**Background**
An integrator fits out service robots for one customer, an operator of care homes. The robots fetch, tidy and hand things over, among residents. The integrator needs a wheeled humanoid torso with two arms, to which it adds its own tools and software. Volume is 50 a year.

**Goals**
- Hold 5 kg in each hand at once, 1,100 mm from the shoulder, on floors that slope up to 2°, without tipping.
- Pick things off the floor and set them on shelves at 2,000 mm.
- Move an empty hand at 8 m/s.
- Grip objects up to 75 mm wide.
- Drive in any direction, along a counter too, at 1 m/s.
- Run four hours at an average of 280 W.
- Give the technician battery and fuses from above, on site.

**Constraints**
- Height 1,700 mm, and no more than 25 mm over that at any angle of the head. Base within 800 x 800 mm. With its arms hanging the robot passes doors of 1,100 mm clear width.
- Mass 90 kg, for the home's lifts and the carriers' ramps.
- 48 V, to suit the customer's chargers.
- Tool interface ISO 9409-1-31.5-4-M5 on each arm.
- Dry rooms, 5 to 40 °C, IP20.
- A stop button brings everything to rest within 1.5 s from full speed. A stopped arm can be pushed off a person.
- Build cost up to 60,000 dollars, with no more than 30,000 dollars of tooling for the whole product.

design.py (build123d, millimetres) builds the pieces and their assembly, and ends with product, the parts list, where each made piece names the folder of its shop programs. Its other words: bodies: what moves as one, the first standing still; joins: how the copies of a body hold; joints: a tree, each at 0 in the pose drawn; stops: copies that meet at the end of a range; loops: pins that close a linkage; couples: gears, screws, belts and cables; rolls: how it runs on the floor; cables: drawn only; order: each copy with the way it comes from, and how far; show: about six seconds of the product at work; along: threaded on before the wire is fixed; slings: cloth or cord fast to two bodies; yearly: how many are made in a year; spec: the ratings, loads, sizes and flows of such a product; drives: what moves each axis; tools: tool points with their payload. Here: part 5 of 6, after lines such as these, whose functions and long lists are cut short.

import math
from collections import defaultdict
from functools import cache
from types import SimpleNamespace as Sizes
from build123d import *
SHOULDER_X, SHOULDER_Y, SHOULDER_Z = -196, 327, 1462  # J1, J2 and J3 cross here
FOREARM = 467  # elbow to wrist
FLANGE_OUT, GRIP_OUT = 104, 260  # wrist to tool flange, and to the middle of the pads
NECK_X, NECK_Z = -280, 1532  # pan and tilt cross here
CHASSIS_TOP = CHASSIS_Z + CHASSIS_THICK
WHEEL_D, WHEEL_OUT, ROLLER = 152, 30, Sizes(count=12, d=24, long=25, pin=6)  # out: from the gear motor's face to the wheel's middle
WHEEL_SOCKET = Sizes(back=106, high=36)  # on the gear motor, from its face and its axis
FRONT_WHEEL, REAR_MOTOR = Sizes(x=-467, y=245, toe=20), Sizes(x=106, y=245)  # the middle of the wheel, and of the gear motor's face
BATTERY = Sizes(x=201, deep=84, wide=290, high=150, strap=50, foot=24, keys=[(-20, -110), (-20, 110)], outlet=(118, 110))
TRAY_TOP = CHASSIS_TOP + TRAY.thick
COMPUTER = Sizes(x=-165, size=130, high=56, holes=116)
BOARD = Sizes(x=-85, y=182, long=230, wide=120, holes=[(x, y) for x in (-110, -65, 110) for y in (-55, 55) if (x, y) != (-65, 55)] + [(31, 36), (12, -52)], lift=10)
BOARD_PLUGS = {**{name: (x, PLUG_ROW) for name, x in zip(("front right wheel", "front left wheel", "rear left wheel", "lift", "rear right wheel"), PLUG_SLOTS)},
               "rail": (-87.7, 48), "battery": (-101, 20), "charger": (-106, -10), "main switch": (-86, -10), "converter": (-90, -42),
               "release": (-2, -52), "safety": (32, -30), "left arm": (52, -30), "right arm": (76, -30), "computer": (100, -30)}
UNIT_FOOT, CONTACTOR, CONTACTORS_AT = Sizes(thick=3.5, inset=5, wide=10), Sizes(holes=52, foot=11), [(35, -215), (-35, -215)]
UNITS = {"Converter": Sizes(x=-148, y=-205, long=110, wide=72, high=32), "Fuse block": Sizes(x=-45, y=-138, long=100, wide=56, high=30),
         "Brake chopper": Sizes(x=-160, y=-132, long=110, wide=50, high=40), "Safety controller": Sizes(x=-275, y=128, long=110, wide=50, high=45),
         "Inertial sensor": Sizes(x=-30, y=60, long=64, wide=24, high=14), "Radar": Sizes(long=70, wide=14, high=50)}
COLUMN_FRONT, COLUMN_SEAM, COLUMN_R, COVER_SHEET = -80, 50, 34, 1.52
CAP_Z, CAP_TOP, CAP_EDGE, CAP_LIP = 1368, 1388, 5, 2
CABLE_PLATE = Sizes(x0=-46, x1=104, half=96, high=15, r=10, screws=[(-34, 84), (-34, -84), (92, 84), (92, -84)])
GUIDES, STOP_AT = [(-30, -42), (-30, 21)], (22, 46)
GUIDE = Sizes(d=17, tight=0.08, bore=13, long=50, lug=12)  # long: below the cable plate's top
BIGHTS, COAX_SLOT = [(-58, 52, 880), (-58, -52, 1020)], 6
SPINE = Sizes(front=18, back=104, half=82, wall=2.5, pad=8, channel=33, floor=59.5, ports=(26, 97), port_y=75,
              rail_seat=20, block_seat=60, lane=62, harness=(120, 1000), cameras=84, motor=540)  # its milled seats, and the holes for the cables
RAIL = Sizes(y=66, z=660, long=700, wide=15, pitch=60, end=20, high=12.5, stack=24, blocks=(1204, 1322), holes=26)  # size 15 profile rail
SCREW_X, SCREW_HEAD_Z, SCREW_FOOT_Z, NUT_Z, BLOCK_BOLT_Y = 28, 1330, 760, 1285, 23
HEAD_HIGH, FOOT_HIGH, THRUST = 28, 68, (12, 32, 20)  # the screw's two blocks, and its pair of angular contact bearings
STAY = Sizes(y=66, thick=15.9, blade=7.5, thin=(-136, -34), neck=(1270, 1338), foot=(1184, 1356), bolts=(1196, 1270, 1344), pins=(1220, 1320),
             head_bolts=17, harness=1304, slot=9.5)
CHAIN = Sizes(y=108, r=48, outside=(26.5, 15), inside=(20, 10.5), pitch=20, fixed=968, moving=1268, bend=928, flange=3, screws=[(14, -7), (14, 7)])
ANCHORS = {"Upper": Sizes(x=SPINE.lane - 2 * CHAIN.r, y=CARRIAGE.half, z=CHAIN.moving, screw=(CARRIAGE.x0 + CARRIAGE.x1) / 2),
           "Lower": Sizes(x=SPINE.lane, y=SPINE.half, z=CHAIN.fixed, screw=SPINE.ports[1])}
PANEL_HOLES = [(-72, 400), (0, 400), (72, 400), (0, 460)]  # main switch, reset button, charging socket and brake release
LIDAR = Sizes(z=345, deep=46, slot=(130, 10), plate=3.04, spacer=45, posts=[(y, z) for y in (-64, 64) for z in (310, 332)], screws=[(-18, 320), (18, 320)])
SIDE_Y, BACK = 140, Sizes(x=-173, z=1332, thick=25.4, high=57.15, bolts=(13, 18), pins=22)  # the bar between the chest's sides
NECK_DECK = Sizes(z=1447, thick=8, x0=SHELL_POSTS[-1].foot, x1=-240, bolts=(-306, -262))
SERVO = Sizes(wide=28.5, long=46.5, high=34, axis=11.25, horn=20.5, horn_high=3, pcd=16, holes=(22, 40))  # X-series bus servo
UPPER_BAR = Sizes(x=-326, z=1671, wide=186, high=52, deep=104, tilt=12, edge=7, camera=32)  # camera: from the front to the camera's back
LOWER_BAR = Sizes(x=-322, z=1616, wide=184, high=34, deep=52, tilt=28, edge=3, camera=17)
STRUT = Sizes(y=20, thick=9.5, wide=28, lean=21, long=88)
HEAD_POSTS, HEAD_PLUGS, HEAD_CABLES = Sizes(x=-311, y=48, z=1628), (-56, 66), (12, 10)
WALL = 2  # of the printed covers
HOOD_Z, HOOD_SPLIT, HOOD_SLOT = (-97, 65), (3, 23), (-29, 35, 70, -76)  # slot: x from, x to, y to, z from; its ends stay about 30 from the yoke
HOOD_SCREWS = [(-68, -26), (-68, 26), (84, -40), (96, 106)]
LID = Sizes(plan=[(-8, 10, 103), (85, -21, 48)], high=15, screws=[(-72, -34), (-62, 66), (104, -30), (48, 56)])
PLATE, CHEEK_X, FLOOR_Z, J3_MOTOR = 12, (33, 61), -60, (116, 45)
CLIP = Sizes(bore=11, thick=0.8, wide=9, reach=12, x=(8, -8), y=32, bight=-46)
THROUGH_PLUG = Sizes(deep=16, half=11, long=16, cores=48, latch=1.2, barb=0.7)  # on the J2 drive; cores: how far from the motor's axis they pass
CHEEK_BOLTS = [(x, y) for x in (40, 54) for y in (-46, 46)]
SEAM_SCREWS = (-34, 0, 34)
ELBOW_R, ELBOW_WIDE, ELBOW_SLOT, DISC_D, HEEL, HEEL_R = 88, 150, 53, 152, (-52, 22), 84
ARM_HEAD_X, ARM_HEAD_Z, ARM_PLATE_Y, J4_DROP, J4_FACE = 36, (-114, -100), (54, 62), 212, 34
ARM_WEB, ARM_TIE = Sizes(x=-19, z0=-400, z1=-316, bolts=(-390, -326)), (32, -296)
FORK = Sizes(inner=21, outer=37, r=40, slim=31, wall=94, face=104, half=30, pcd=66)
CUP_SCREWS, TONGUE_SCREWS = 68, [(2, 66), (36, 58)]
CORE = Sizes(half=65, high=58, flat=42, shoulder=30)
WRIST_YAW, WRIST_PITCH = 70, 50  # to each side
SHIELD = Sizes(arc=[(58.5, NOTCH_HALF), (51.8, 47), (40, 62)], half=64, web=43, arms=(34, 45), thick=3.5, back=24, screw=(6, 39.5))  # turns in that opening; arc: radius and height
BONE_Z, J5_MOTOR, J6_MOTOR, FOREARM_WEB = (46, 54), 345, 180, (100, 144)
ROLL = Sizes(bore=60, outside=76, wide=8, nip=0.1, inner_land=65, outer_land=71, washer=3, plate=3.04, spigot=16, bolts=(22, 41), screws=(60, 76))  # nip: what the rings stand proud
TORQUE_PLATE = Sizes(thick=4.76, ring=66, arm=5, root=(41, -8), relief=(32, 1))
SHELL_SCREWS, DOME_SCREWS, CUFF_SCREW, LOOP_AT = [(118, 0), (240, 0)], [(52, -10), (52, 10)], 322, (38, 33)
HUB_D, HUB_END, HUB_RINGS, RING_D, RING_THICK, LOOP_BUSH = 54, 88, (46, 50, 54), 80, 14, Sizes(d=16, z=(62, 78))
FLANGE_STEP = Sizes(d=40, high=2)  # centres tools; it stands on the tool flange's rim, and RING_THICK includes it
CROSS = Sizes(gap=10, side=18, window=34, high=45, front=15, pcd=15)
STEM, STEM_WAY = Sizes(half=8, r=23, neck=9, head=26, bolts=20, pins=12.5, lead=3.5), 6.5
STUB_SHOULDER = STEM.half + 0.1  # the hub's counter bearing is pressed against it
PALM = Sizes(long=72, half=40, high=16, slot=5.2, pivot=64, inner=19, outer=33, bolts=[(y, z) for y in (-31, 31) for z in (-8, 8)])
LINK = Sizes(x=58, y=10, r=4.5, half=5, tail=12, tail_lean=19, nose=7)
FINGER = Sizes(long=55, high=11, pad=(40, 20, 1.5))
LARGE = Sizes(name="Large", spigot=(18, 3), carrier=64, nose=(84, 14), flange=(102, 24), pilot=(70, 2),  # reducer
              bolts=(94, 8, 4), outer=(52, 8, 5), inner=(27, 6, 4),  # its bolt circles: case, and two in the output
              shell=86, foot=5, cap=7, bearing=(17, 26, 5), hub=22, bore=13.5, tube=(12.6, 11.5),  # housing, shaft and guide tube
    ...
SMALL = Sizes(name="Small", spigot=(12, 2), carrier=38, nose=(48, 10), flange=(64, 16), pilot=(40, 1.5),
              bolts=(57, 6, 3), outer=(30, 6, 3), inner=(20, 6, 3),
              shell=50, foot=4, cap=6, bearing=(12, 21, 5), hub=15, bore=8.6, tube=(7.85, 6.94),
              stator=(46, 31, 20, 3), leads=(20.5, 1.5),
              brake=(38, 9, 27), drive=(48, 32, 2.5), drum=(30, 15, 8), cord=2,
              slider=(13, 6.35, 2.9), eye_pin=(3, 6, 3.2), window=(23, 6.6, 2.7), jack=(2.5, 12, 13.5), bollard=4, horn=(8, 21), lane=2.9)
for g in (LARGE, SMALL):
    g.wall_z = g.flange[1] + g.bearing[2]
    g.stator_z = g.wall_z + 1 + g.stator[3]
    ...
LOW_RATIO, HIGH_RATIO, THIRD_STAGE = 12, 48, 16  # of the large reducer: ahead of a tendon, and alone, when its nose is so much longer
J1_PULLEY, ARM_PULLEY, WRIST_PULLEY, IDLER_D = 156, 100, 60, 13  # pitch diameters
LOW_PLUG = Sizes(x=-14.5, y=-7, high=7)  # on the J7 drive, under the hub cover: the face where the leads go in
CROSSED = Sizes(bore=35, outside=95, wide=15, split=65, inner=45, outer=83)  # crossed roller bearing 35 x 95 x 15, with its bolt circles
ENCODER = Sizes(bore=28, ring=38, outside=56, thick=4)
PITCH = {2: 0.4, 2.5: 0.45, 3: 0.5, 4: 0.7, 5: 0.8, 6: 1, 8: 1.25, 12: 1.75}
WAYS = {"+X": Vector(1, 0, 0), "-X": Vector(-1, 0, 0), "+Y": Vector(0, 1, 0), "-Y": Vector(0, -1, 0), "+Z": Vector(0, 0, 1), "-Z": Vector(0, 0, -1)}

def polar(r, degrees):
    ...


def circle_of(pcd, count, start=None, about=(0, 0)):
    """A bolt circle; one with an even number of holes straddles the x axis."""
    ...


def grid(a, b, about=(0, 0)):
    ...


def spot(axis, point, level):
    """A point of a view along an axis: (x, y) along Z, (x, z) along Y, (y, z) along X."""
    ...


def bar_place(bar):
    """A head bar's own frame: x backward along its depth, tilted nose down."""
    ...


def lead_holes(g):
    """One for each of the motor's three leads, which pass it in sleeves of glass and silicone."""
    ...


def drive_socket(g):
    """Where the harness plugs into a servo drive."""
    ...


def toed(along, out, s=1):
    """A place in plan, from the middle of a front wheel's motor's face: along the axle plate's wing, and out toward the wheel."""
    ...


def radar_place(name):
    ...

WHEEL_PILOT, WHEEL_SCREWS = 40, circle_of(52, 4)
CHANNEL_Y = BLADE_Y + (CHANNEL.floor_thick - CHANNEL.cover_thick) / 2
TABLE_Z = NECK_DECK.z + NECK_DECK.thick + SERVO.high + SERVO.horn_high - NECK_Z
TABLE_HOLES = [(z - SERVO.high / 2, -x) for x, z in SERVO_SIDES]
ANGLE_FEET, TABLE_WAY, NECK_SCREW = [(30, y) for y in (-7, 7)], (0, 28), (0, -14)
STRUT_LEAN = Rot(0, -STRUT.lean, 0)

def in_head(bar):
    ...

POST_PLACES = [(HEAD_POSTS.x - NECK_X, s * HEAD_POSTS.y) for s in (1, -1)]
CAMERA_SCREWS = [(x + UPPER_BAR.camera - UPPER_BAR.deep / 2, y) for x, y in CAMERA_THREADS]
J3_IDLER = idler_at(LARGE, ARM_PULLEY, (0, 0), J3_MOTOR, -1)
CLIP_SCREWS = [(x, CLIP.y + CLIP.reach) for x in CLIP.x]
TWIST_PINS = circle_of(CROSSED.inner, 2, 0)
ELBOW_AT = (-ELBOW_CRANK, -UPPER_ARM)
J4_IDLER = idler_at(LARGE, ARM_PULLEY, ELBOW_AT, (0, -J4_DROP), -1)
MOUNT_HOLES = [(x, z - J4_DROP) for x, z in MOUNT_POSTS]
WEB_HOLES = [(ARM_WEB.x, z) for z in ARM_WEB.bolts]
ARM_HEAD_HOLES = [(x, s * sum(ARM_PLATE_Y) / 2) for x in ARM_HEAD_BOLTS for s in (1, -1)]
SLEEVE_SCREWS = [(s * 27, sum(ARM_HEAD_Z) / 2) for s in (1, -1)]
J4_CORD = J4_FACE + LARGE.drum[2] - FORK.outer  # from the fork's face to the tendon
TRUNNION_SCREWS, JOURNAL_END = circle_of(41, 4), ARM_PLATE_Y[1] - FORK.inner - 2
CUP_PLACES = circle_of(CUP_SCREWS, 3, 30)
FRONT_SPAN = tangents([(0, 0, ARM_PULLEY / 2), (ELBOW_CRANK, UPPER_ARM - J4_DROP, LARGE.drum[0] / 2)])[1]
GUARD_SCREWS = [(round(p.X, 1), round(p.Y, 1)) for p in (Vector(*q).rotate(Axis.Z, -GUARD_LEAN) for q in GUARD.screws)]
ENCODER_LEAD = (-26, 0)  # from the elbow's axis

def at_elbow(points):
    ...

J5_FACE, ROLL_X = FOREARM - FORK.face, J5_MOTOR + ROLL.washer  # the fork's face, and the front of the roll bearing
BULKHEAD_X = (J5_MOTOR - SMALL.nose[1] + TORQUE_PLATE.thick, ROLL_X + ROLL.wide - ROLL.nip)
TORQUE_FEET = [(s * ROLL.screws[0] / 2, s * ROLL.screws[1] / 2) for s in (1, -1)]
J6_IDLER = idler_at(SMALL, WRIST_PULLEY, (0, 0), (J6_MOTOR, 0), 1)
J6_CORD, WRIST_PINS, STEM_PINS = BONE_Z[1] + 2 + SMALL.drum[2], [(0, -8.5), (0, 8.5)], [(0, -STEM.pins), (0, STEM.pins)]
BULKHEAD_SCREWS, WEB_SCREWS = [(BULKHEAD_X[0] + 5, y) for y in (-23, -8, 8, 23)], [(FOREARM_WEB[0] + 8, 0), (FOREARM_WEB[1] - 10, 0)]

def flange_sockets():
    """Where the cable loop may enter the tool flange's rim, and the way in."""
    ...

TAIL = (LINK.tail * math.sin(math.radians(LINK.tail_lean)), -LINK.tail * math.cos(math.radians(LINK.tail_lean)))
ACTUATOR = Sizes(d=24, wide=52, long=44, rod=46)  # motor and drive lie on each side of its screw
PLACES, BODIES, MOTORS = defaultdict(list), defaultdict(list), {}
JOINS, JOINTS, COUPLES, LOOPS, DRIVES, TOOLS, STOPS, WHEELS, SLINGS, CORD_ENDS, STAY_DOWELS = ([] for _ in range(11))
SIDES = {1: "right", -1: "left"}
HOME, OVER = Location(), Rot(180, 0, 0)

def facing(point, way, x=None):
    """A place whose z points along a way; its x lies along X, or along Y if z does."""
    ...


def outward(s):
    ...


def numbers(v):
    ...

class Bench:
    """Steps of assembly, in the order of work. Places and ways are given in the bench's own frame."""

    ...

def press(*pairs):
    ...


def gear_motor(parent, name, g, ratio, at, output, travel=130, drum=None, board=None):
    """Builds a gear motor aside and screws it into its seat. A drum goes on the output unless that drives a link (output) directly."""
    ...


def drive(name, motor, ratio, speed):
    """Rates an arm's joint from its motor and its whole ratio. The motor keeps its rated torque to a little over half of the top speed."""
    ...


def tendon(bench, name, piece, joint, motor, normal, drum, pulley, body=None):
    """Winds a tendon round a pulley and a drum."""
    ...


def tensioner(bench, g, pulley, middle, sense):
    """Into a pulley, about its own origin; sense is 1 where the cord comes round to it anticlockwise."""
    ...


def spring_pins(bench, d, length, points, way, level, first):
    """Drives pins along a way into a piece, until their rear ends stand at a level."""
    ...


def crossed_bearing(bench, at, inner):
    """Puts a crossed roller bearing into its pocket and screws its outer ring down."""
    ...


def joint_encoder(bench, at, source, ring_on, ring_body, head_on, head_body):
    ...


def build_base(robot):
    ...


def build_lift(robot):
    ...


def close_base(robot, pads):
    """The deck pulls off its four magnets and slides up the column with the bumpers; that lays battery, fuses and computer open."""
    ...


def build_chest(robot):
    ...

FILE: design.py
def build_head(robot):
    bench, neck = robot.here(Pos(NECK_X, 0, NECK_Z), "head"), robot.aside(Pos(NECK_X, 0, NECK_Z), "neck")
    axle, lean = facing((0, -SERVO.high / 2, 0), "+Y", "-Z"), Vector(0, 0, 1).rotate(Axis.Y, -STRUT.lean)
    servo = neck.step([neck.copy("Head servo", axle), neck.copy("Head servo horns", STRUT_LEAN * axle, "head")], "+Z", 0)
    leaning = neck.here(STRUT_LEAN, "head")
    for s in SIDES:
        neck.put("Servo angle", Rot(0, 0, 90 - 90 * s), (s, 0, 0), 20)
        neck.screws("Cap screw M2.5x8", TABLE_HOLES, "-X" if s > 0 else "+X", s * (SERVO.wide / 2 + 5))
        leaning.put("Strut", Pos(0, s * (STRUT.y + STRUT.thick / 2), 0), outward(s), 20)
        leaning.screws("Cap screw M2.5x12", circle_of(SERVO.pcd, 4), outward(-s), s * (STRUT.y + STRUT.thick))
    bench.fit("neck", neck, "+Z", 100)
    bench.screws("Cap screw M3x8", [(s * x, y) for x, y in ANGLE_FEET for s in SIDES], "-Z", TABLE_Z + 8, "neck")
    bench.put("Neck cover", body="neck")
    bench.steps[-1] = {"put": bench.steps[-1]["put"], "path": [[0, 0, 30], numbers(lean * 130)]}
    bench.screws("Cap screw M3x12", [NECK_SCREW], "+X", -SERVO.wide / 2 - 13, "neck", 14)
    lower = bench.put("Lower head bar", source=lean, travel=40)
    bench.here(STRUT_LEAN).screws("Cap screw M4x16", [(0, s * (STRUT.y + STRUT.thick / 2)) for s in SIDES], "-Z", STRUT.long + 8, sunk=20)
    top = bench.aside()
    upper = top.put("Upper head bar")
    top.here(in_head(UPPER_BAR)).put("Depth camera", Pos(UPPER_BAR.camera - UPPER_BAR.deep / 2, 0, -0.5), "-X")
    top.here(in_head(UPPER_BAR)).screws("Cap screw M3x8", CAMERA_SCREWS, "+Z", 7 - UPPER_BAR.high / 2, sunk=7)
    bench.fit("upper bar", top, "+Z", 30)
    bench.screws("Tapping screw 2.9x16", POST_PLACES, "+Z", HEAD_POSTS.z - NECK_Z - 8, sunk=20)
    bench.here(in_head(LOWER_BAR)).put("Stereo camera", Pos(LOWER_BAR.camera - LOWER_BAR.deep / 2, 0, 0), "-X", 40, glue=lower)
    for bar, shell, name, y, d in zip((UPPER_BAR, LOWER_BAR), (upper, lower), ("Upper", "Lower"), HEAD_PLUGS, HEAD_CABLES):
        bench.here(in_head(bar)).put(f"{name} window", facing((-bar.deep / 2, 0, 0), "+X"), "-X", 20, glue=shell)
        bench.here(in_head(bar)).put(f"Cable bush {d}", facing((bar.deep / 2, y, 0), "+X"), "+X", 12, press=shell)
    # The controller keeps the head off the chest, as it does the arms: turned fully aside, the head nods 10 degrees
    bench.joint("head tilt", "neck", "head", (0, 0, 0), "-Y", (-45, 45))
    DRIVES.append({"joint": "head tilt", "by": servo, "rated": 2, "peak": 4, "speed": 180})


# ---------------------------------------------------------------- arms
FLANGE_PLACE = facing((RING_THICK, 0, 0), "-X", "-Y")


def build_gripper(hand, side):
    """The gripper on its tool flange, about the flange's face."""
    bench, rod, name = hand.aside(Pos(-FLANGE_OUT, 0, 0), f"{side} hand"), f"{side} grip rod", f"{side} grip"
    palm = bench.put("Palm")
    actuator = bench.unit([("Grip actuator", None), ("Grip actuator rod", rod)], facing((0, 0, 0), "-X"), "+X", 70)
    bench.screws("Set screw M3x4", [(-20, 0)], "-Z", ACTUATOR.d / 2 + 3.98)
    bench.put("Spool", facing((0, 0, 0), "-X"), "-X", 40, rod)
    bench.joint(name, bench.body, rod, (-ACTUATOR.long, 0, 0), "-X", (-0.7, 8.3), "slide")  # the pads meet at -0.6; the rest takes up the play and squeezes them
    for s, jaw in ((1, "outer" if side == "right" else "inner"), (-1, "inner" if side == "right" else "outer")):
        half = bench.here(HOME if s > 0 else OVER)
        crank, link, finger = (f"{side} {jaw} {part}" for part in ("crank", "link", "finger"))
        x, y, apart = -PALM.pivot - LINK.x, PALM.inner - LINK.y, PALM.outer - PALM.inner
        for piece, body, dy in (("Crank", crank, 0), ("Link", link, apart)):
            half.put(piece, Pos(-PALM.pivot, PALM.inner + dy, 0), "+Y", 60, body)
            half.put("Pin 4x32", Pos(-PALM.pivot, PALM.inner + dy, -PALM.high), travel=36, press=palm)
            half.joint(body, bench.body, body, (-PALM.pivot, PALM.inner + dy, 0), "-Z", (-4, 42))
        tip = half.aside(Pos(x, y, 0), finger)
        jaw_copy = tip.put("Finger")
        tip.put("Finger pad", facing((FINGER.pad[0] / 2 + 1 - FINGER.long, -LINK.r, 0), "-Y"), "-Y", 10, glue=jaw_copy)
        half.fit(finger, tip, "-X", 30)
        for dy in (0, apart):
            half.put("Pin 4x22", Pos(x, y + dy, -FINGER.high), travel=26, body=finger, press=jaw_copy)
        half.joint(finger, crank, finger, (x, y, 0), "+Z", (-4, 42))
        LOOPS.append({"between": [link, finger], "at": half.point(x, y + apart, 0), "axis": [0, 0, 1]})
        LOOPS.append({"between": [rod, crank], "type": "slot", "at": half.point(TAIL[0] - PALM.pivot, PALM.inner + TAIL[1], 0), "axis": [0, 0, 1],
                      "along": [0, 1, 0]})
    flange = bench.put("Tool flange", FLANGE_PLACE, "+X", 20)
    bench.screws("Cap screw M4x16", PALM.bolts, "-X", RING_THICK - 4.5, sunk=5)
    rim, way = flange_sockets()[side == "left"]
    on_flange = bench.here(FLANGE_PLACE)
    on_flange.put("Loop gland", facing(rim, way, "+Z"), -way, 14, glue=flange)
    # Each pad presses with 98 N, so that the two hold twice the rated load; without power the actuator's screw locks itself
    DRIVES.append({"joint": name, "by": actuator, "rated": 1000, "peak": 1300, "speed": 10})
    TOOLS.append({"on": flange, "at": hand.point(-GRIP_OUT, 0, 0), "payload_kg": 5})
    return bench


def build_wrist(forearm, side):
    """The wrist's cross with the hub motor and the hand's stem."""
    bench, hand, name = forearm.aside(body=f"{side} wrist"), f"{side} hand", f"{side} wrist pitch"
    cross = bench.put("Wrist cross")
    stem = bench.put("Stem", source="-X", body=hand)
    pins = bench.step([bench.copy("Pin 4x10", facing((RING_THICK + 6 - FLANGE_OUT, y, z), "-X"), hand) for y, z in STEM_PINS], "-X", 12)
    press(*((pin, stem) for pin in pins))
    motor = gear_motor(bench, name, SMALL, 30, facing((0, STEM.half, 0), "+Y"), hand, 40, board="Low servo drive")
    bench.screws("Cap screw M3x12", circle_of(*SMALL.outer[:2]), "+Y", 10.5 - STEM.half, hand, 26)
    hub = bench.aside()
    stub = hub.put("Hub stub", facing((0, 0, 0), "-Y"))
    rings = hub.bearing("6805", facing((0, -STUB_SHOULDER, 0), "+Y"), "+Y", None, hand)
    press((rings[0], stub))
    bench.fit(f"{side} hub stub", hub, "-Y", 30)
    bench.screws("Cap screw M3x16", circle_of(*SMALL.bolts[:2]), "+Y", -CROSS.side - 10)
    for s in SIDES:
        bench.put("Hub cover", facing((0, 0, 0), outward(s)), outward(s))
        for way in ("-Z", "+Z"):
            bench.screws("Set screw M3x3", [(0, s * 42)], way, -WAYS[way].Z * (SMALL.shell / 2 + 2.98))
    for half in (bench, bench.here(OVER)):
        half.put("Wrist shield", travel=40)
        for s in SIDES:
            half.screws("Button screw M3x8", [SHIELD.screw], outward(-s), s * (CROSS.side + SHIELD.thick))
    bench.joint(name, bench.body, hand, (0, 0, 0), "+Y", (-WRIST_PITCH, WRIST_PITCH))
    drive(name, motor, 30, 900)
    return bench, cross

def build_forearm(elbow, s):
    side = SIDES[s]
    bench, wrist, roll, yaw = elbow.aside(Pos(-FOREARM, 0, 0), f"{side} forearm"), f"{side} wrist", f"{side} forearm roll", f"{side} wrist yaw"
    upper = bench.put("Bone")
    rings = [bench.bearing("6805", Pos(0, 0, BONE_Z[1] - 7), "+Z", wrist, None)]
    wheel = bench.aside(body=wrist)
    pulley = wheel.put("Wrist pulley")
    tensioner(wheel, SMALL, "wrist", J6_CORD, -1)
    pins = spring_pins(wheel, 4, 12, WRIST_PINS, "+Z", CROSS.high - 7.5, pulley)
    bench.fit(f"{wrist} pulley", wheel, "+Z", 30)  # a tube anvil backs the inner ring through the bone
    motor = gear_motor(bench, yaw, SMALL, 15, facing((J6_MOTOR, 0, BONE_Z[1] + 2), "-Z"), None, 40)
    bench.put("Small idler", Pos(*J6_IDLER, BONE_Z[1]), travel=20)
    rear = bench.aside()
    bulkhead = rear.put("Bulkhead")
    races = rear.unit([("Roll bearing inner ring", elbow.body), ("Roll bearing outer ring", None)], facing((ROLL_X, 0, 0), "+X"), "+X", 20)
    press((races[0], rear.put("Roll hub", facing((ROLL_X, 0, 0), "+X"), "+X", 20, elbow.body)), (races[1], bulkhead))
    rear.put("Roll retainer", facing((ROLL_X + ROLL.wide, 0, 0), "+X"), "+X", 20)
    rear.screws("Countersunk screw M4x10", grid(*ROLL.screws), "-X", ROLL_X + ROLL.wide + ROLL.plate)
    rear.put("Roll washer", facing((J5_MOTOR, 0, 0), "+X"), "-X", 20, elbow.body)
    rear.put("Torque plate", facing((BULKHEAD_X[0] - TORQUE_PLATE.thick, 0, 0), "+X"), "-X", 20)
    rear.screws("Cap screw M4x12", TORQUE_FEET, "+X", BULKHEAD_X[0] - TORQUE_PLATE.thick)
    twist = gear_motor(rear, roll, SMALL, 30, facing((J5_MOTOR, 0, 0), "-X"), elbow.body, 40)
    rear.screws("Cap screw M3x16", circle_of(*SMALL.outer[:2]), "-X", ROLL_X + 7, elbow.body, 8)
    bench.fit(f"{side} bulkhead", rear, "-Z", 110)
    bench.put("Forearm web", source="-Z", travel=100)
    bench.screws("Countersunk screw M3x16", WEB_SCREWS, "-Z", BONE_Z[1])
    bench.screws("Countersunk screw M4x16", BULKHEAD_SCREWS, "-Z", BONE_Z[1])
    gimbal, cross = build_wrist(bench, side)
    bench.fit(wrist, gimbal, "-Z", 130)  # on to the spring pins, with the pulley's face on the anvil
    press(*((pin, cross) for pin in pins))
    bench.screws("Cap screw M4x25", circle_of(CROSS.pcd, 4), "-Z", 60, wrist, 8)
    under = bench.aside()
    lower = under.put("Bone", OVER)
    rings.append(under.bearing("6805", Pos(0, 0, -BONE_Z[1]), "-Z", wrist, None))
    pivot = under.put("Wrist pivot", OVER, "-Z", 30, wrist)
    bench.fit(f"{side} lower bone", under, "-Z")
    bench.screws("Countersunk screw M3x16", WEB_SCREWS, "+Z", -BONE_Z[1])
    bench.screws("Countersunk screw M4x16", BULKHEAD_SCREWS, "+Z", -BONE_Z[1])
    bench.screws("Cap screw M4x25", circle_of(CROSS.pcd, 4), "+Z", -60, wrist)
    press((rings[0][0], pulley), (rings[0][1], upper), (rings[1][0], pivot), (rings[1][1], lower))
    bench.put("Joint encoder ring", OVER * Pos(0, 0, BONE_Z[1] + 0.5), "-Z", 20, wrist, glue=pivot)
    bench.put("Joint encoder head", OVER * Pos(0, 0, BONE_Z[1]), "-Z", 20, glue=lower)
    tendon(bench, yaw, "Wrist tendon", (0, 0, J6_CORD), (J6_MOTOR, 0, J6_CORD), "+Z", motor.drum, pulley)
    bench.put("Cuff", source="+X", travel=90)
    domes = []
    for up, at, dome in ((1, HOME, "Upper dome"), (-1, OVER, f"{side.title()} lower dome")):
        half = bench.here(at)
        half.screws("Countersunk screw M3x10", [(CUFF_SCREW, 0)], "-Z", CORE.high)
        half.put("Forearm cover", travel=90)
        domes.append(half.put(dome))
        half.screws("Cap screw M3x8", [*SHELL_SCREWS, *DOME_SCREWS], "-Z", BONE_Z[1] + 2, sunk=22)
    bench.put("Loop bush", Pos(LOOP_AT[0], s * LOOP_AT[1], -LOOP_BUSH.z[1]), "-Z", 24, glue=domes[1])
    bench.joint(roll, elbow.body, bench.body, (J5_FACE, 0, 0), "+X", (-90, 90))
    bench.joint(yaw, bench.body, wrist, (0, 0, 0), "+Z", (-WRIST_YAW, WRIST_YAW))
    drive(roll, twist, 30, 900)
    drive(yaw, motor, 15 * WRIST_PULLEY / SMALL.drum[0], 900)
    return bench


def build_upper_arm(shoulder, s):
    """The upper arm's frame, with the elbow and the forearm."""
    side, name = SIDES[s], f"{SIDES[s]} elbow pitch"
    bench, (ex, ez), face = shoulder.aside(body=f"{side} upper arm"), ELBOW_AT, ARM_PLATE_Y[1]
    bench.put("Arm plate", Pos(0, sum(ARM_PLATE_Y) / 2, 0))
    axle = bench.put("Elbow axle", facing((ex, face, ez), "-Y", "-X"), "+Y", 120)
    bench.screws("Button screw M4x10", at_elbow(TRUNNION_SCREWS), "-Y", face + 3)
    bench.put("Joint encoder ring", facing((ex, FORK.outer + 10.5, ez), "+Y"), "-Y", 110, glue=axle)
    mount = bench.aside()
    mount.put("Motor mount")
    motor = gear_motor(mount, name, LARGE, LOW_RATIO, facing((0, J4_FACE, -J4_DROP), "-Y", "-Z"), None, 50)
    mount.put("Large idler", facing((J4_IDLER[0], J4_FACE - 2, J4_IDLER[1]), "+Y"), "+Y", 20)
    bench.fit(f"{side} elbow drive", mount, "-Y", 30)
    bench.put("Arm web", source="-Y", travel=20)
    bench.put("Arm tie", Pos(ARM_TIE[0], 0, ARM_TIE[1]), "-Y", 20)
    bench.screws("Button screw M5x16", [*MOUNT_HOLES, *WEB_HOLES, ARM_TIE], "-Y", face)
    elbow = bench.aside(Pos(ex, 0, ez), f"{side} elbow")
    fork = elbow.put("Elbow fork")
    rings = [elbow.bearing("6005", facing((0, k * (FORK.inner + 2), 0), outward(k)), outward(k), bench.body, None) for k in SIDES]
    pulley = elbow.put("Elbow pulley", facing((0, FORK.outer, 0), "+Y"), "+Y", 20)
    tensioner(elbow.here(facing((0, FORK.outer, 0), "+Y")), LARGE, "elbow", J4_CORD, 1)
    elbow.screws("Cap screw M4x16", circle_of(FORK.pcd, 6), "-Y", FORK.outer + 8, sunk=8)
    elbow.put("Joint encoder head", facing((0, FORK.outer + 10, 0), "+Y"), "+Y", 20, glue=pulley)
    elbow.fit(f"{side} forearm", build_forearm(elbow, s), "-X", 30)
    elbow.screws("Cap screw M5x20", grid(*ROLL.bolts), "-X", -FORK.wall)
    elbow.put("Knuckle", source="-Y", travel=100)
    for way in ("-Z", "+Z"):
        elbow.screws("Cap screw M3x12", [(-FORK.wall - 5, 0)], way, -WAYS[way].Z * 37, sunk=5)
    bench.fit(f"{side} elbow", elbow, "-Y", 140)
    cord = J4_FACE + LARGE.drum[2]
    tendon(bench, name, "Elbow tendon", (ex, cord, ez), (0, cord, -J4_DROP), "-Y", motor.drum, pulley)
    bench.hook("Cord guard", Pos(ex, 0, ez), [45 * FRONT_SPAN[1].normalized().rotate(Axis.X, 90), 40 * WAYS["+Y"]])
    bench.screws("Button screw M3x8", at_elbow(GUARD_SCREWS), "-Y", face + WALL)
    bench.put("Arm plate", Pos(0, -sum(ARM_PLATE_Y) / 2, 0), "-Y", 40)
    bench.screws("Button screw M5x16", [*WEB_HOLES, ARM_TIE], "+Y", -face)
    bench.put("Trunnion", facing((ex, -face, ez), "+Y"), "-Y")
    bench.screws("Button screw M4x10", at_elbow(TRUNNION_SCREWS), "+Y", -face - 3)
    press(*((ring[1], fork) for ring in rings))
    head = bench.put("Arm head", travel=20)
    bench.screws("Cap screw M4x20", ARM_HEAD_HOLES, "-Z", ARM_HEAD_Z[1] - 4.5, sunk=5)
    bench.joint(name, bench.body, elbow.body, (ex, 0, ez), "+Y", (-90, 45))
    drive(name, motor, LOW_RATIO * ARM_PULLEY / LARGE.drum[0], 720)
    return bench, head


def cover_upper_arm(bench):
    elbow = bench.here(Pos(ELBOW_AT[0], 0, ELBOW_AT[1]))
    for s in SIDES:
        elbow.put(f"{SIDES[s].title()} crank cover", source=outward(s), travel=80)
        elbow.screws("Cap screw M3x8", TONGUE_SCREWS, outward(-s), s * (ARM_PLATE_Y[1] + 2))
        elbow.put(f"{SIDES[s].title()} elbow cup", source=outward(s), travel=80)
        screws = elbow.screws("Cap screw M3x8", CUP_PLACES, outward(-s), s * (ARM_PLATE_Y[1] + 2), sunk=9)
        cap = elbow.aside(facing((0, s * (ELBOW_WIDE / 2 - 2), 0), outward(s), (-s, 0, 0)))
        disc = cap.put("Elbow disc")
        for (x, z), screw in zip(CUP_PLACES, screws):
            cap.put("Magnet 5x7", Pos(-s * x, z, -6), "-Z", 10, glue=disc, magnet=screw)
        elbow.fit(f"{bench.body} {SIDES[s]} disc", cap, outward(s), 10)
    bench.put("Front sleeve", source="-X", travel=110)
    bench.screws("Cap screw M3x12", SLEEVE_SCREWS, "+X", -ARM_HEAD_X - 6, sunk=66)
    bench.put("Rear sleeve", source="+X", travel=100)
    bench.screws("Cap screw M3x12", SLEEVE_SCREWS, "-X", ARM_HEAD_X + 6, sunk=36)
    bench.screws("Cap screw M3x25", [(y, ARM_TIE[1]) for y in SEAM_SCREWS], "-X", ARM_TIE[0] + 20.35, sunk=5)


def build_arm(robot, s):
    side, hand = SIDES[s], SIDES[s].title()
    roll, twist, upper = f"{side} shoulder roll", f"{side} arm twist", f"{side} upper arm"
    yoke = robot.here(Pos(SHOULDER_X, s * SHOULDER_Y, SHOULDER_Z), f"{side} yoke")
    fitted = yoke.here(body=f"{side} shoulder")
    flip = lambda points: [(x, s * y) for x, y in points]
    motor = gear_motor(yoke, roll, LARGE, HIGH_RATIO, facing((CHEEK_X[0], 0, 0), "-X", outward(s)), fitted.body, 60)
    yoke.put("Through plug", motor.at, outward(-s), 30, snap=motor.board)
    bench, face = fitted.aside(), FLOOR_Z - CROSSED.wide - 6
    floor = bench.put(f"{hand} shoulder floor")
    bench.put("Cheek", travel=20)
    bench.screws("Cap screw M6x25", CHEEK_BOLTS, "+Z", FLOOR_Z - PLATE)
    ring = crossed_bearing(bench, Pos(0, 0, face), upper)
    bench.put("Large idler", facing((*flip([J3_IDLER])[0], FLOOR_Z - PLATE), "-Z"), "-Z", 20)
    wheel = bench.aside(facing((0, 0, face), "-Z"), upper)
    pulley = wheel.put("Twist pulley")
    tensioner(wheel, LARGE, "twist", 6.5, -1)
    pins = spring_pins(wheel, 4, 12, TWIST_PINS, "-Z", 25, pulley)
    bench.fit(f"{twist} pulley", wheel, "-Z", 30)
    limb, head = build_upper_arm(bench, s)
    bench.fit(upper, limb, "-Z", 30)
    press(*((pin, head) for pin in pins))
    ring.screws("Cap screw M4x40", circle_of(CROSSED.inner, 8), "-Z", CROSSED.wide - 4.5, upper, 12)
    joint_encoder(bench, Pos(0, 0, FLOOR_Z - 4.5), "+Z", pulley, upper, floor, None)
    bench.step([bench.copy("Cable clip", Pos(x, s * CLIP.y, FLOOR_Z) * Rot(0, 0, s * 90)) for x in CLIP.x], "+Z", 20)
    bench.screws("Cap screw M3x6", flip(CLIP_SCREWS), "-Z", FLOOR_Z + 2 * CLIP.thick)
    fitted.fit(f"{side} arm", bench, "+X", 20)
    fitted.screws("Cap screw M5x20", circle_of(*LARGE.outer[:2]), "-X", CHEEK_X[1])
    at, cord = flip([J3_MOTOR])[0], face - 6.5
    turner = gear_motor(fitted, twist, LARGE, LOW_RATIO, Pos(*at, FLOOR_Z - LARGE.nose[1]) * Rot(0, 0, 45 * s), None, drum="Twist drum")
    tendon(fitted, twist, "Twist tendon", (0, 0, cord), (*at, cord), (0, 0, s), turner.drum, pulley)
    rear = fitted.aside()
    inner = rear.put(f"{hand} inner hood")
    rear.put(f"{hand} outer hood", source=outward(s), travel=20, glue=inner)
    fitted.fit(f"{side} rear hood", rear, "+X", 180)
    fitted.put(f"{hand} front hood", source="-X", travel=120)
    fitted.screws("Cap screw M4x16", flip(HOOD_SCREWS), "+Z", FLOOR_Z - PLATE - 7, sunk=18)
    fitted.put(f"{hand} lid", travel=20)
    fitted.screws("Tapping screw 2.9x9.5", flip(LID.screws), "-Z", HOOD_Z[1] + 2.5, sunk=13)
    arm = fitted.here(body=upper)
    cover_upper_arm(arm)
    wrist = arm.here(Pos(ELBOW_AT[0] - FOREARM, 0, ELBOW_AT[1]), f"{side} hand")
    wrist.fit(f"{side} gripper", build_gripper(wrist, side), "-X", 30)
    wrist.screws("Cap screw M4x16", [(0, -STEM.bolts), (0, STEM.bolts)], "+X", 4.5 + FLANGE_STEP.high - FLANGE_OUT, sunk=7)
    yoke.joint(roll, yoke.body, fitted.body, (0, 0, 0), (s, 0, 0), (-15, 100))
    yoke.joint(twist, fitted.body, upper, (0, 0, face), "+Z", (-90, 90))
    drive(roll, motor, HIGH_RATIO, 540)
    drive(twist, turner, LOW_RATIO * ARM_PULLEY / LARGE.drum[0], 720)


ROBOT = Bench(HOME, "base", [])
deck_pads = build_base(ROBOT)
build_lift(ROBOT)
close_base(ROBOT, deck_pads)
build_chest(ROBOT)
for arm_side in SIDES:
    build_arm(ROBOT, arm_side)


def placed(piece, shape):
    return [at * shape for at in PLACES[piece]]


# ================================================================ cables
CABLES, HARNESS_CORE = [], 5


def cable(d, *corners, finish="black rubber"):
    """A cable by way of corners (body, point) or (body, point, radius), each rounded to that radius or to 3.1 diameters."""
    ways = [(b[1] - a[1]).normalized() for a, b in zip(corners, corners[1:])]
    through = [(*corners[0], ways[0])]
    for (body, p, *r), before, after in zip(corners[1:], ways, ways[1:]):
        reach = (r[0] if r else 3.1 * d) * math.tan(math.radians(before.get_angle(after)) / 2)
        through += [(body, p - before * reach, before), (body, p + after * reach, after)] if reach > 0.01 else [(body, p, after)]
    through.append((*corners[-1], ways[-1]))
    CABLES.append({"d": d, "finish": finish, "through": [[body, numbers(p), numbers(way)] for body, p, way in through]})


def free_cable(d, *points):
    """A sleeved cable that hangs in the open, through points (body, point, direction)."""
    CABLES.append({"d": d, "finish": "light grey rubber", "through": [[body, numbers(p), numbers(Vector(way).normalized())] for body, p, way in points]})


def over(d, start, end, high, *by, **finish):
    """In the base: up from one terminal, across at a height by way of points (x, y), and down to another."""
    cable(d, ROBOT.at(*start), *(ROBOT.at(*p[:2], high) for p in (start, *by, end)), ROBOT.at(*end), **finish)


def cores(corners, way, flat=False, pitch=HARNESS_CORE):
    """The corners of a harness's three cores. They lie in a bundle with one core toward a way that is square to the first run, or flat along that way."""
    ways = [(b[1] - a[1]).normalized() for a, b in zip(corners, corners[1:])]
    spread = [WAYS[way] * k * pitch if flat else WAYS[way].rotate(Axis((0, 0, 0), ways[0]), 120 * k) * 0.58 * pitch for k in (-1, 0, 1)]
    lines = [[(corners[0][0], corners[0][1] + v)] for v in spread]
    for (body, p), before, after in zip(corners[1:], ways, [*ways[1:], ways[-1]]):
        for line in lines:
            line.append((body, line[-1][1] + before * (p - line[-1][1]).dot(before + after) / before.dot(before + after)))
    return lines


def harness(lines):
    for line, colour in zip(lines, ("red", "black", "grey")):
        cable(HARNESS_CORE, *line, finish=f"{colour} rubber")


def in_chain(y):
    """A core's corners in the bend of an energy chain."""
    return [(*ROBOT.at(a.x, y, CHAIN.bend - CHAIN.r), CHAIN.r - 0.5) for a in (ANCHORS["Lower"], ANCHORS["Upper"])]


def plug(name):
    x, y = BOARD_PLUGS[name]
    return BOARD.x + x, BOARD.y + y, CHASSIS_TOP + BOARD.lift + 1.6


def terminal(unit, x, y):
    """On top of an electric unit, from its middle."""
    return UNITS[unit].x + x, UNITS[unit].y + y, CHASSIS_TOP + UNITS[unit].high


def socket(joint, pin, out):
    """From one of the two halves (1 or -1) of a servo drive's socket, so far straight out."""
    motor = MOTORS[joint]
    p, way = drive_socket(motor.g), Vector(-1, 0, 0) if motor.g is LARGE else Vector(0, 0, 1)
    p += Vector(0, pin * (7 if motor.g is LARGE else 3), 0)
    return [motor.at(*p), motor.at(*(p + way * out))]


def port(joint, angle, out):
    """From an encoder or bus port on a servo drive's face, so far straight out."""
    motor = MOTORS[joint]
    return [motor.at(*polar(motor.g.drive[0] / 2 - 4, angle), motor.g.drive_z + 3 + z) for z in (0, out)]


def computer_port(y, z, side=1):
    """Into the computer's rear (1) or front (-1) face."""
    return [ROBOT.at(COMPUTER.x + side * (COMPUTER.size / 2 + out), y, CHASSIS_TOP + z) for out in (20, 0)]


def wire_supply():
    at, red = ROBOT.at, {"finish": "red rubber"}
    x, y, z = BATTERY.x - BATTERY.deep / 2 - 8, BATTERY.outlet[0], TRAY_TOP + BATTERY.outlet[1]
    studs = [(cx + dx, cy, CHASSIS_TOP + 66) for cx, cy in CONTACTORS_AT for dx in (10, -10)]
    minus = terminal("Fuse block", 40, -14)
    cable(10, at(x, -y - 8, z), at(84, -y - 8, z), at(*studs[0][:2], z), at(*studs[0]), **red)
    over(3, studs[1], studs[2], 108, finish="copper")  # flat braid
    over(10, studs[3], terminal("Fuse block", 0, -12), 135, **red)
    cable(10, at(x, 8 - y, z), at(70, 8 - y, z), at(*minus[:2], z), at(*minus))
    over(7, terminal("Fuse block", -43, 18), terminal("Brake chopper", 20, 12), 100)
    over(9, terminal("Fuse block", -41, -17), plug("rail"), 176, (-150, -80), (-150, 180))
    cable(7, at(x, y, z), at(125, y, z), at(40, 250, z), at(-150, 250, z), at(*plug("battery")[:2], z), at(*plug("battery")), **red)
    over(7, plug("converter"), terminal("Converter", -15, 20), 135)
    lead = terminal("Converter", -45, 20)
    cable(5, at(*lead), at(*lead[:2], 122), at(-250, -40, 122), *computer_port(-40, 20, -1))
    for name, (y, z), high in (("main switch", PANEL_HOLES[0], 160), ("charger", PANEL_HOLES[2], 188)):
        cable(5, at(*plug(name)), at(*plug(name)[:2], high), at(-120, y, high), at(-30, y + math.copysign(6, y), 215), at(-30, y + math.copysign(6, y), 290),
              at(-14, y + math.copysign(6, y), 345), at(-30, y, z), at(COLUMN_FRONT + 26, y, z))
    y, z = PANEL_HOLES[3]
    cable(5, at(*plug("release")), at(*plug("release")[:2], 184), at(-8, 24, 184), at(-8, 24, z), at(-30, y, z), at(COLUMN_FRONT + 26, y, z))


def wire_controls():
    at, safety, low = ROBOT.at, [terminal("Safety controller", x, 0) for x in range(-36, 37, 12)], SPINE.cameras + 3.5
    up = lambda p, high: [at(*p), at(*p[:2], high)]
    over(5, safety[6], plug("safety"), 100, (-200, 112), (-80, 112))
    for start, (x, y), high in zip(safety, CONTACTORS_AT, (118, 110)):  # coil and mirror contact
        cable(4, *up(start, high), at(start[0], y + 34, high), at(x, y + 34, high), at(x, y + 34, 60), at(x, y + 20, 60))
    cable(4, *up(safety[2], 110), at(-250, 40, 110), *computer_port(40, 20, -1))
    cable(4, *up(safety[3], 120), at(-240, 30, 120), at(-70, 30, 120), at(0, 0, low), at(94, 0, low), at(94, 20, 200), at(94, 44, 1150), at(28, STOP_AT[1], 1320),
          at(28, STOP_AT[1], CAP_TOP + CABLE_PLATE.high - 30))
    y, z = PANEL_HOLES[1]
    cable(3, *up(safety[4], 128), at(-240, 50, 128), at(-5, 40, 128), at(-5, y, 290), at(-5, y, z), at(COLUMN_FRONT + 26, y, z))
    cable(5, *up(plug("computer"), 76), at(-60, 112, 76), at(-60, 50, 76), *computer_port(50, 30))
    cable(3, *up(terminal("Inertial sensor", 0, 0), 58), *computer_port(30, 14))
    x = SPINE.front - LIDAR.spacer - LIDAR.plate - LIDAR.deep / 2
    cable(4, at(x, -15, LIDAR.z - 40), at(x, -15, 250), at(-80, -30, 190), *computer_port(-30, 30))
    # the radars hang in two chains on the safety controller
    radar = lambda name, pin: tuple((radar_place(name) * Pos(pin * 12, 0, UNITS["Radar"].high)).position)
    over(4, terminal("Safety controller", -36, 16), radar("front", -1), 120)
    over(4, radar("front", 1), radar("left", -1), 120, (-330, -120), (-200, -310))
    over(4, terminal("Safety controller", 24, 16), radar("right", 1), 126, (-200, 310))
    for s, side in SIDES.items():
        over(4, radar(side, -s), radar(f"rear {side}", s), 120, (192, s * 304))


def wire_base_motors():
    at, z, low = ROBOT.at, WHEEL_D / 2 + WHEEL_SOCKET.high, SPINE.harness[0] - 6.8
    front, rear = ({s: place(s) for s in SIDES} for place in (lambda s: (*toed(0, -WHEEL_SOCKET.back, s), z),
                                                              lambda s: (REAR_MOTOR.x, s * (REAR_MOTOR.y - WHEEL_SOCKET.back), z)))
    over(7, plug("front right wheel"), front[1], 138, (-160, 240))
    over(7, plug("front left wheel"), front[-1], 148, (-106, 100), (-106, -200))
    over(7, plug("rear left wheel"), rear[-1], 168, (-72, 100), (-72, -128))
    over(7, plug("rear right wheel"), rear[1], 165)
    cable(7, at(*plug("lift")), at(*plug("lift")[:2], low), at(SPINE.lane, 170, low), at(SPINE.lane, 62, low), at(84, 24, low), at(84, 0, 200), at(84, 0, SPINE.motor),
          at(SCREW_X, 0, SPINE.motor), at(SCREW_X, 0, SCREW_FOOT_Z - FOOT_HIGH - 125))


def wire_head():
    """Each camera's coaxial cable arches over the chest in a polyurethane sleeve with a braided skin, whose ends the bushes grip.

    The sleeve slides through its guide on the column, and draws what lift and neck ask from a bight that hangs below it."""
    base, chest, top = ROBOT.at, ROBOT.here(body="chest").at, CAP_TOP + CABLE_PLATE.high
    arches = ([(-178, -50, 1675, 4, -3), (-112, -47, 1578, 1, -2), (-50, -43, 1478, 1, -2)],
              [(-216, 56, 1626, 5, -3), (-126, 36, 1556, 6, -5), (-52, 24, 1478, 3, -5)])
    for bar, y, d, arch, guide, (*end, z), lane in zip((UPPER_BAR, LOWER_BAR), HEAD_PLUGS, HEAD_CABLES, arches, GUIDES, BIGHTS, (2, -2)):
        head, down, low, high = ROBOT.here(bar_place(bar), "head"), (0, 0, -1), SPINE.cameras - 2.5, CAP_TOP - 6.5
        bend = Edge.make_tangent_arc((*guide, z), down, (*end, z))
        free_cable(d, (*head.at(bar.camera - bar.deep / 2, y, 0), head.way("+X")), (*head.at(bar.deep / 2 + 12, y, 0), head.way("+X")),
                   *((*base(*p[:3]), (p[3], 0, p[4])) for p in arch), (*base(*guide, top + 12), down), (*base(*guide, top - GUIDE.long), down),
                   *((*base(*(bend @ (k / 6))), bend % (k / 6)) for k in range(7)), (*base(*end, CAP_Z + 4), (0, 0, 1)))
        cable(3, base(*end, CAP_Z + 4), base(*end, high), base(end[0], lane - 24, high), base(84, lane - 24, high), base(84, lane - 24, 200), base(84, lane, low),
              base(0, lane, low), *computer_port(5 * lane, 30))
    neck, low = ROBOT.here(Pos(NECK_X, 0, NECK_Z), "neck").at, NECK_DECK.z + NECK_DECK.thick + 5
    cable(3, *port("right shoulder pitch", 250, 14), chest(-228, 16, 1436), chest(-228, -24, low + 6), chest(NECK_X + SERVO.wide / 2, -24, low + 6))
    # the tilt servo's lead lies in a bight, which gives what the pan asks
    cable(3, chest(NECK_X, SERVO.axis, low), chest(NECK_X, 58, low), neck(0, 58, TABLE_Z - 13), neck(*TABLE_WAY, TABLE_Z - 13), neck(*TABLE_WAY, TABLE_Z + 12),
          neck(0, SERVO.high / 2, TABLE_Z + 15))


def wire_motors():
    for motor in MOTORS.values():
        g = motor.g
        for p in lead_holes(g):
            cable(g.leads[1], motor.at(*p, g.cap_z - 1), motor.at(*p, g.drive_z))
        cable(1.5, motor.at(*polar(g.brake[0] / 2, 140), g.brake_z + 4), motor.at(*polar(g.drive[0] / 2 - 1, 140), g.drive_z))

def wire_arm(s):
    """The harness runs from drive to drive, on the axes of the hollow joints. It is threaded with bare crimp contacts, which then click into their plugs."""
    side, base, chest = SIDES[s], ROBOT.at, ROBOT.here(body="chest").at
    j1, j2, j3, j4, j5, j6, j7 = (f"{side} {joint}"
                                  for joint in ("shoulder pitch", "shoulder roll", "arm twist", "elbow pitch", "forearm roll", "wrist yaw", "wrist pitch"))
    centre = ROBOT.here(Pos(SHOULDER_X, s * SHOULDER_Y, SHOULDER_Z))
    yoke, shoulder = (lambda x, y, z, body=f"{side} {link}": centre.here(body=body).at(x, s * y, z) for link in ("yoke", "shoulder"))
    arm, elbow = centre.here(body=f"{side} upper arm").at, centre.here(Pos(ELBOW_AT[0], 0, ELBOW_AT[1]), f"{side} elbow").at
    forearm, wrist, hand = (centre.here(Pos(ELBOW_AT[0] - FOREARM, 0, ELBOW_AT[1]), f"{side} {link}").at for link in ("forearm", "wrist", "hand"))
    (low, high), x, z = SPINE.harness, SPINE.lane, STAY.harness
    # from the fuse block and the power board by spine, energy chain and stay to the J1 drive
    starts = [terminal("Fuse block", 5 - 20 * s + dx, 18) for dx in (-4, 4)] + [plug(f"{side} arm")]
    by = {1: [[(-66, 135)], [(-58, 128)], []], -1: [[], [], [(-50, 100), (-50, -135)]]}[s]
    leads = [[base(*p), *(base(*q[:2], 140 if way else low) for q in (p, *way))] for p, way in zip(starts, by)]
    hung = ANCHORS["Upper"].x
    back = cores([chest(-74, s * CHANNEL_Y, z), chest(hung, s * CHANNEL_Y, z), chest(hung, s * CHAIN.y, z), chest(hung, s * CHAIN.y, CHAIN.moving)], "+Z", flat=True)
    up = cores([base(x, s * CHAIN.y, CHAIN.fixed), base(x, s * CHAIN.y, high), base(x, s * 56, high), base(x, s * 56, low), base(x, s * 140, low)], outward(-s), flat=True)
    on = cores([chest(-78, s * CHANNEL_Y, z), chest(-96, s * CHANNEL_Y, z), chest(-126, s * 52, z), chest(-150, s * 38, BACK.z), chest(-205, s * 38, BACK.z),
                *socket(j1, s, 38)[::-1]], "+Z", flat=True)
    harness(lead + riser[::-1] + in_chain(riser[0][1].Y) + out[::-1] + end for lead, riser, out, end in zip(leads, up, back, on))
    # through J1 and the yoke to the J2 drive; through J2 to the J3 drive; back through the cheek and down J3 to the J4 drive
    lane, lying = -THROUGH_PLUG.cores, FLOOR_Z + CLIP.bore / 2 + CLIP.thick
    plugged = [CHEEK_X[0] - drive_socket(LARGE).Z - 1 + k * THROUGH_PLUG.long / 2 for k in (1, -1)]
    inside = cores([*socket(j1, -s, 26), chest(SHOULDER_X, s * 74, SHOULDER_Z), chest(SHOULDER_X, s * 110, SHOULDER_Z), yoke(0, -126, 0)], "+Z")
    beside = cores([yoke(0, -104, 0), yoke(0, -88, 0), yoke(-29, lane, 0), yoke(plugged[0], lane, 0)], "+Z", flat=True)
    harness(first + second for first, second in zip(sorted(inside, key=lambda line: line[-1][1].Z), beside))
    harness(cores([yoke(plugged[1], lane + 1, 0), yoke(-83, lane + 1, 0), yoke(-83, 0, 0), yoke(-62, 0, 0), shoulder(61, 0, 0), socket(j3, s, 0)[0]], "+Z"))
    harness(cores([*socket(j3, -s, 22), shoulder(76, -6, lying), shoulder(38, CLIP.y, lying), shoulder(CLIP.bight, CLIP.y, lying), shoulder(CLIP.bight, -9, lying),
                   shoulder(0, 0, lying + 2), arm(0, 0, -152), arm(7, -53, -154), socket(j4, 1, 0)[0]], "+Z"))
    # as one cable through the notch in the elbow's axle and through J5 to its drive, and on to the J6 drive
    cable(6, *socket(j4, -1, 22), arm(-48.5, -30, -152), arm(-48.5, -36, -270), arm(-48.5, -9, -340), arm(-52, -9, -420),
          arm(ELBOW_AT[0] - 6, -9, ELBOW_AT[1]), elbow(-60, -0.3, 0), forearm(259, -0.3, 0), forearm(240, 16, 16), forearm(209, 16, 22), forearm(209, -25, 20), *socket(j5, -1, 22)[::-1])
    cable(6, *socket(j5, 1, 22), forearm(222, -s * 14, -38), *socket(j6, s, 20)[::-1])
    # The wrist's cord lies in a bight beside the J6 motor, and slides out of it through its bush and elastic sleeve: that gives the 60 mm that the wrist asks
    loop = LOOP_AT[0], s * LOOP_AT[1]
    cable(5, *socket(j6, -s, 18), forearm(226, s * 12, -36), forearm(226, s * 46, -36), forearm(120, s * 46, -36), forearm(*loop, -42), forearm(*loop, 6 - LOOP_BUSH.z[1]))
    flange = Bench(centre.frame * Pos(ELBOW_AT[0] - FOREARM - FLANGE_OUT, 0, ELBOW_AT[1]) * FLANGE_PLACE, f"{side} hand", [])
    rim, way = flange_sockets()[s < 0]
    free_cable(12, (*forearm(*loop, 6 - LOOP_BUSH.z[1]), (0, 0, -1)), (*forearm(*loop, -LOOP_BUSH.z[1]), (0, 0, -1)), (*forearm(-8, s * 28, -120), (-1, 0, 0)),
               (*hand(-72, s * 28, -100), (-3, 0, 2)), (*flange.at(*(rim - way * 3)), flange.way(way)))
    cord, sleeve = CABLES[-2:]
    cord["through"] += sleeve["through"][1:]  # the cord runs on unbroken inside the sleeve
    # without its jacket from the flange's gland to the gripper; two cores and a flat cable go back through the stem to the J7 drive
    cable(4, flange.at(*(rim - way * 3)), flange.at(*(rim + way * 35)), flange.at(*(rim + way * 41 + Vector(0, 0, 5))))
    motor, top = MOTORS[j7].at, SMALL.tail_z + 1
    leads = cores([hand(3 - FLANGE_OUT, STEM.lead, 0), hand(0, STEM.lead, 0), hand(0, 30, 0), motor(0, 0, top), motor(LOW_PLUG.x, 0, top),
                   motor(LOW_PLUG.x, LOW_PLUG.y, top - 0.5)], "+Z", flat=True, pitch=1.45)
    for lead, d, colour in zip(leads, (1.6, 1.2, 1.6), ("red", "grey", "black")):
        cable(d, *lead, finish=f"{colour} rubber")
    # the joint encoders' leads
    cable(2.5, chest(SHOULDER_X - 17, s * (SIDE_Y + 0.5), SHOULDER_Z - 17), chest(SHOULDER_X - 17, s * 46, SHOULDER_Z - 17), *port(j1, 180 - 70 * s, 15)[::-1])
    cable(2.5, shoulder(-8, -22, FLOOR_Z - 0.5), shoulder(-8, -22, -48.5), shoulder(16, -22, -58), shoulder(69, -22, -58), shoulder(69, -22, 38), *port(j3, 180 - 45 * s, 17)[::-1])
    x, y = ENCODER_LEAD[0], FORK.outer - 1.5
    cable(0.5, elbow(x, FORK.outer + 10, 0), elbow(x, y, 0), elbow(-62, y, 0), elbow(-62, 12, 0), elbow(-88, 3.1, 0), forearm(264, 3.1, 0),
          *port(j5, 20, 12)[::-1])  # flat cable
    cable(2.5, forearm(ENCODER.outside / 2, 0, -BONE_Z[1] - 2), forearm(82, 0, -BONE_Z[1] - 2), forearm(82, 8, -40), forearm(145, 8, -30),
          *port(j6, 220, 16)[::-1])


wire_supply()
wire_controls()
wire_base_motors()
wire_head()
wire_motors()
for arm_side in SIDES:
    wire_arm(arm_side)
for cord_end in CORD_ENDS:  # from each tensioner out to its pulley's groove; the cord's pull seats the tensioner's screw
    cable(*cord_end, finish="light grey plastic")

# ================================================================ pieces
def made(material, finish, names):
    return {name: {"folder": name.lower().replace(" ", "_"), "material": material, "finish": finish} for name in names.split(", ")}


def handed(names):
    return ", ".join(f"{hand} {name}" for name in names.split(", ") for hand in ("Right", "Left"))


def bought(name, grams, finish="steel", material="steel", threads=(), **more):
    return {"bought": name, "grams": grams, "finish": finish, "material": material, **({"threads": list(threads)} if threads else {}), **more}


def threads(m, points, way, level, depth, male=False, pitch=None):
    return [{"male": male, "d": m, "pitch": pitch or PITCH[m], "from": numbers(spot(way, p, level)), "to": numbers(spot(way, p, level) + WAYS[way] * depth)}
            for p in points]


AXIS, BLACK, ALUMINIUM = [(0, 0)], "black plastic", "aluminium"
WHEEL_MOTOR = "planetary gear motor 48 V 200 W 20:1 with 0.2 N m brake and CAN servo drive with monitored safe stop"
OMNI_WHEEL = "omni wheel 152 mm for 80 kg, with 12 polyurethane-tyred rollers and a 14 mm keyed bore"
LIFT_MOTOR = "servo motor 48 V 400 W 1.27 N m with brake, multi-turn absolute encoder and CAN drive with monitored safe stop"
THRUST_PAIR = "matched pair of angular contact bearings 7201 B, back to back, preloaded, 12 x 32 x 20"
STANDARDS = {"Cap": "ISO4762", "Button": "ISO7380", "Countersunk": "ISO10642", "Set": "ISO4026", "Tapping": "TAPPING", "Pin": "ISO2338"}
PIECES = {
    **made("ABS", "white paint", "Skirt, Deck, Front chest shell, Rear chest shell"),
    **made("resin", "white paint", "Upper head bar, Lower head bar, Neck cover, Neck gusset, Front sleeve, Rear sleeve, Elbow disc, Knuckle, Cuff, Forearm cover"),
    **made("resin", "white paint", "Cord guard, Wrist shield, Upper dome, " + handed("bezel, front hood, inner hood, outer hood, lid, crank cover, elbow cup, lower dome")),
    **made("aluminium 5052-H32", "white paint", "Front column cover, Rear column cover, Service strip"),
    **made("aluminium 5052-H32", ALUMINIUM, "Axle plate, Battery strap"),
    **made("mild steel S235", "zinc steel", "Cross beam, Battery tray"),
    **made("aluminium 6063-T6", ALUMINIUM, "Spine"),
    **made("aluminium 6061-T6", "white paint", "Column cap, Cable plate"),
    **made("aluminium 6061-T6", ALUMINIUM, "Chassis, Keel, Wheel bracket, Front deck post, Rear deck post, Former, Backing plate, Lidar plate"),
    **made("aluminium 6061-T6", ALUMINIUM, "Carriage, Nut block, Screw head, Bearing retainer, Screw foot, Chest back, Neck deck, Turntable, Servo angle, Strut"),
    **made("aluminium 6061-T6", ALUMINIUM, "Shoulder pulley, Yoke, Cheek, Twist pulley, " + handed("chest side, shoulder floor")),
    **made("aluminium 6061-T6", ALUMINIUM, "Arm head, Arm plate, Motor mount, Arm web, Arm tie, Elbow fork, Elbow pulley"),
    **made("aluminium 6061-T6", ALUMINIUM, "Bulkhead, Torque plate, Roll hub, Roll washer, Roll retainer, Bone, Forearm web, Wrist cross, Wrist pulley, Hub stub, Hub cover, Stem, Tool flange, Palm"),
    **made("aluminium 6061-T6", ALUMINIUM, "Large motor housing, Large motor cap, Large drum, Twist drum, Small motor housing, Small motor cap, Small drum"),
    **made("aluminium 7075-T6", ALUMINIUM, "Trunnion, Wrist pivot, Crank, Link, Finger, " + handed("stay")),
    **made("resin", "light grey plastic", "Upper chain anchor, Lower chain anchor"),
    **made("galvanised steel DX51D", "zinc steel", "Keeper"),
    **made("stainless steel 303", "stainless steel", "Large rotor shaft, Small rotor shaft, Large tensioner, Small tensioner, Spool"),
    **made("stainless steel 304", "stainless steel", "Large guide tube, Long guide tube, Small guide tube, Stay cover"),
    **made("acrylic", BLACK, "Upper window, Lower window"),
    **made("foam", "light grey plastic", "Post pad, " + handed("bumper")),
    **made("rubber", "black rubber", "Finger pad"),
    **made("FR4", "green plastic", "Power board"),
    **made("aluminium 7075-T6", ALUMINIUM, "Elbow axle"),
    **made("acetal (POM)", "light grey plastic", "Cable guide"),
    "Wheel motor": bought(WHEEL_MOTOR, 1150, "black paint", threads=threads(5, WHEEL_SCREWS, "-Z", 0, 10)),
    "Wheel motor shaft": bought(WHEEL_MOTOR, 140, threads=threads(5, AXIS, "-Z", WHEEL_OUT + 7.5, 14)),
    "Wheel hub": bought(OMNI_WHEEL, 450, ALUMINIUM, ALUMINIUM),
    "Wheel roller": bought(OMNI_WHEEL, 20, "dark grey plastic", "polyurethane"),
    "Battery": bought("lithium battery 48 V 30 Ah with protection board, thermistor, a fused 100 A outlet and a fused 15 A outlet", 6800, BLACK, "ABS",
                      threads(5, BATTERY.keys, "+Z", 0, 10)),
    "Computer": bought("fanless robot computer 24 V 60 W with CAN, EtherCAT and camera inputs", 950, "black paint", ALUMINIUM),
    "Contactor": bought("contactor 100 A, coil 24 V 4 W with suppressor, with mirror contact", 190, BLACK, "PA6"),
    "Converter": bought("DC converter 48 V to 24 V 15 A", 420, ALUMINIUM, ALUMINIUM),
    "Fuse block": bought("covered fuse block 58 V 150 A with negative bar, and bolt-down fuses of 70, 70, 40 and 30 A", 220, BLACK, "PA6"),
    "Brake chopper": bought("brake chopper 56 V with its 2 ohm resistor, 100 W, 1500 W for 2 s, with thermal switch", 350, ALUMINIUM, ALUMINIUM),
    "Safety controller": bought("programmable safety controller 24 V 3 W, two-channel stop and radar inputs, safety bus, monitored reset and feedback, timed outputs", 170, "yellow plastic", "PA6"),
    "Radar": bought("safety radar 60 GHz, 120 degrees wide, 4 m, 24 V 1.5 W, two-channel safety bus", 60, BLACK, "ABS"),
    "Inertial sensor": bought("six-axis inertial sensor, USB 5 V 0.5 W", 35, ALUMINIUM, ALUMINIUM),
    "Lidar": bought("scanning lidar 12 m, USB 5 V 2 W", 110, BLACK, ALUMINIUM, threads(3, [(y, z - LIDAR.z) for y, z in LIDAR.screws], "-X", 0, 6)),
    "Rail": bought("profile rail guide, size 15, 700 long, with two blocks", 950),
    "Rail block": bought("profile rail guide, size 15, 700 long, with two blocks", 170, threads=threads(4, grid(RAIL.holes, RAIL.holes), "+X", -RAIL.stack, 6)),
    "Ball screw": bought("ball screw 16 x 5 with flanged nut, ends machined", 900, threads=threads(12, AXIS, "+Z", SCREW_HEAD_Z + HEAD_HIGH, 8, male=True, pitch=1)),
    "Ball nut": bought("ball screw 16 x 5 with flanged nut, ends machined", 190),
    "Lock nut": bought("self-locking bearing nut M12x1", 15, threads=threads(12, AXIS, "+Z", 0, 8, pitch=1)),
    "Energy chain": bought("energy chain 20 x 10.5, R48, 26 links, with end brackets and cable clamps", 85, BLACK, "PA6", flexible=True),
    "Buffer": bought("rubber buffer ring 29 x 17 x 10", 5, "black rubber", "rubber"),
    "Coupling": bought("clamp coupling 30 x 30, bores 12 and 14", 40, ALUMINIUM, ALUMINIUM),
    "Lift motor": bought(LIFT_MOTOR, 1450, "black paint"),
    "Lift motor shaft": bought(LIFT_MOTOR, 90),
    "Thrust pair inner rings": bought(THRUST_PAIR, 28),
    "Thrust pair outer rings": bought(THRUST_PAIR, 46),
    "Main switch": bought("snap-in rocker switch 22 mm, 60 V 10 A", 12, BLACK, "PA6"),
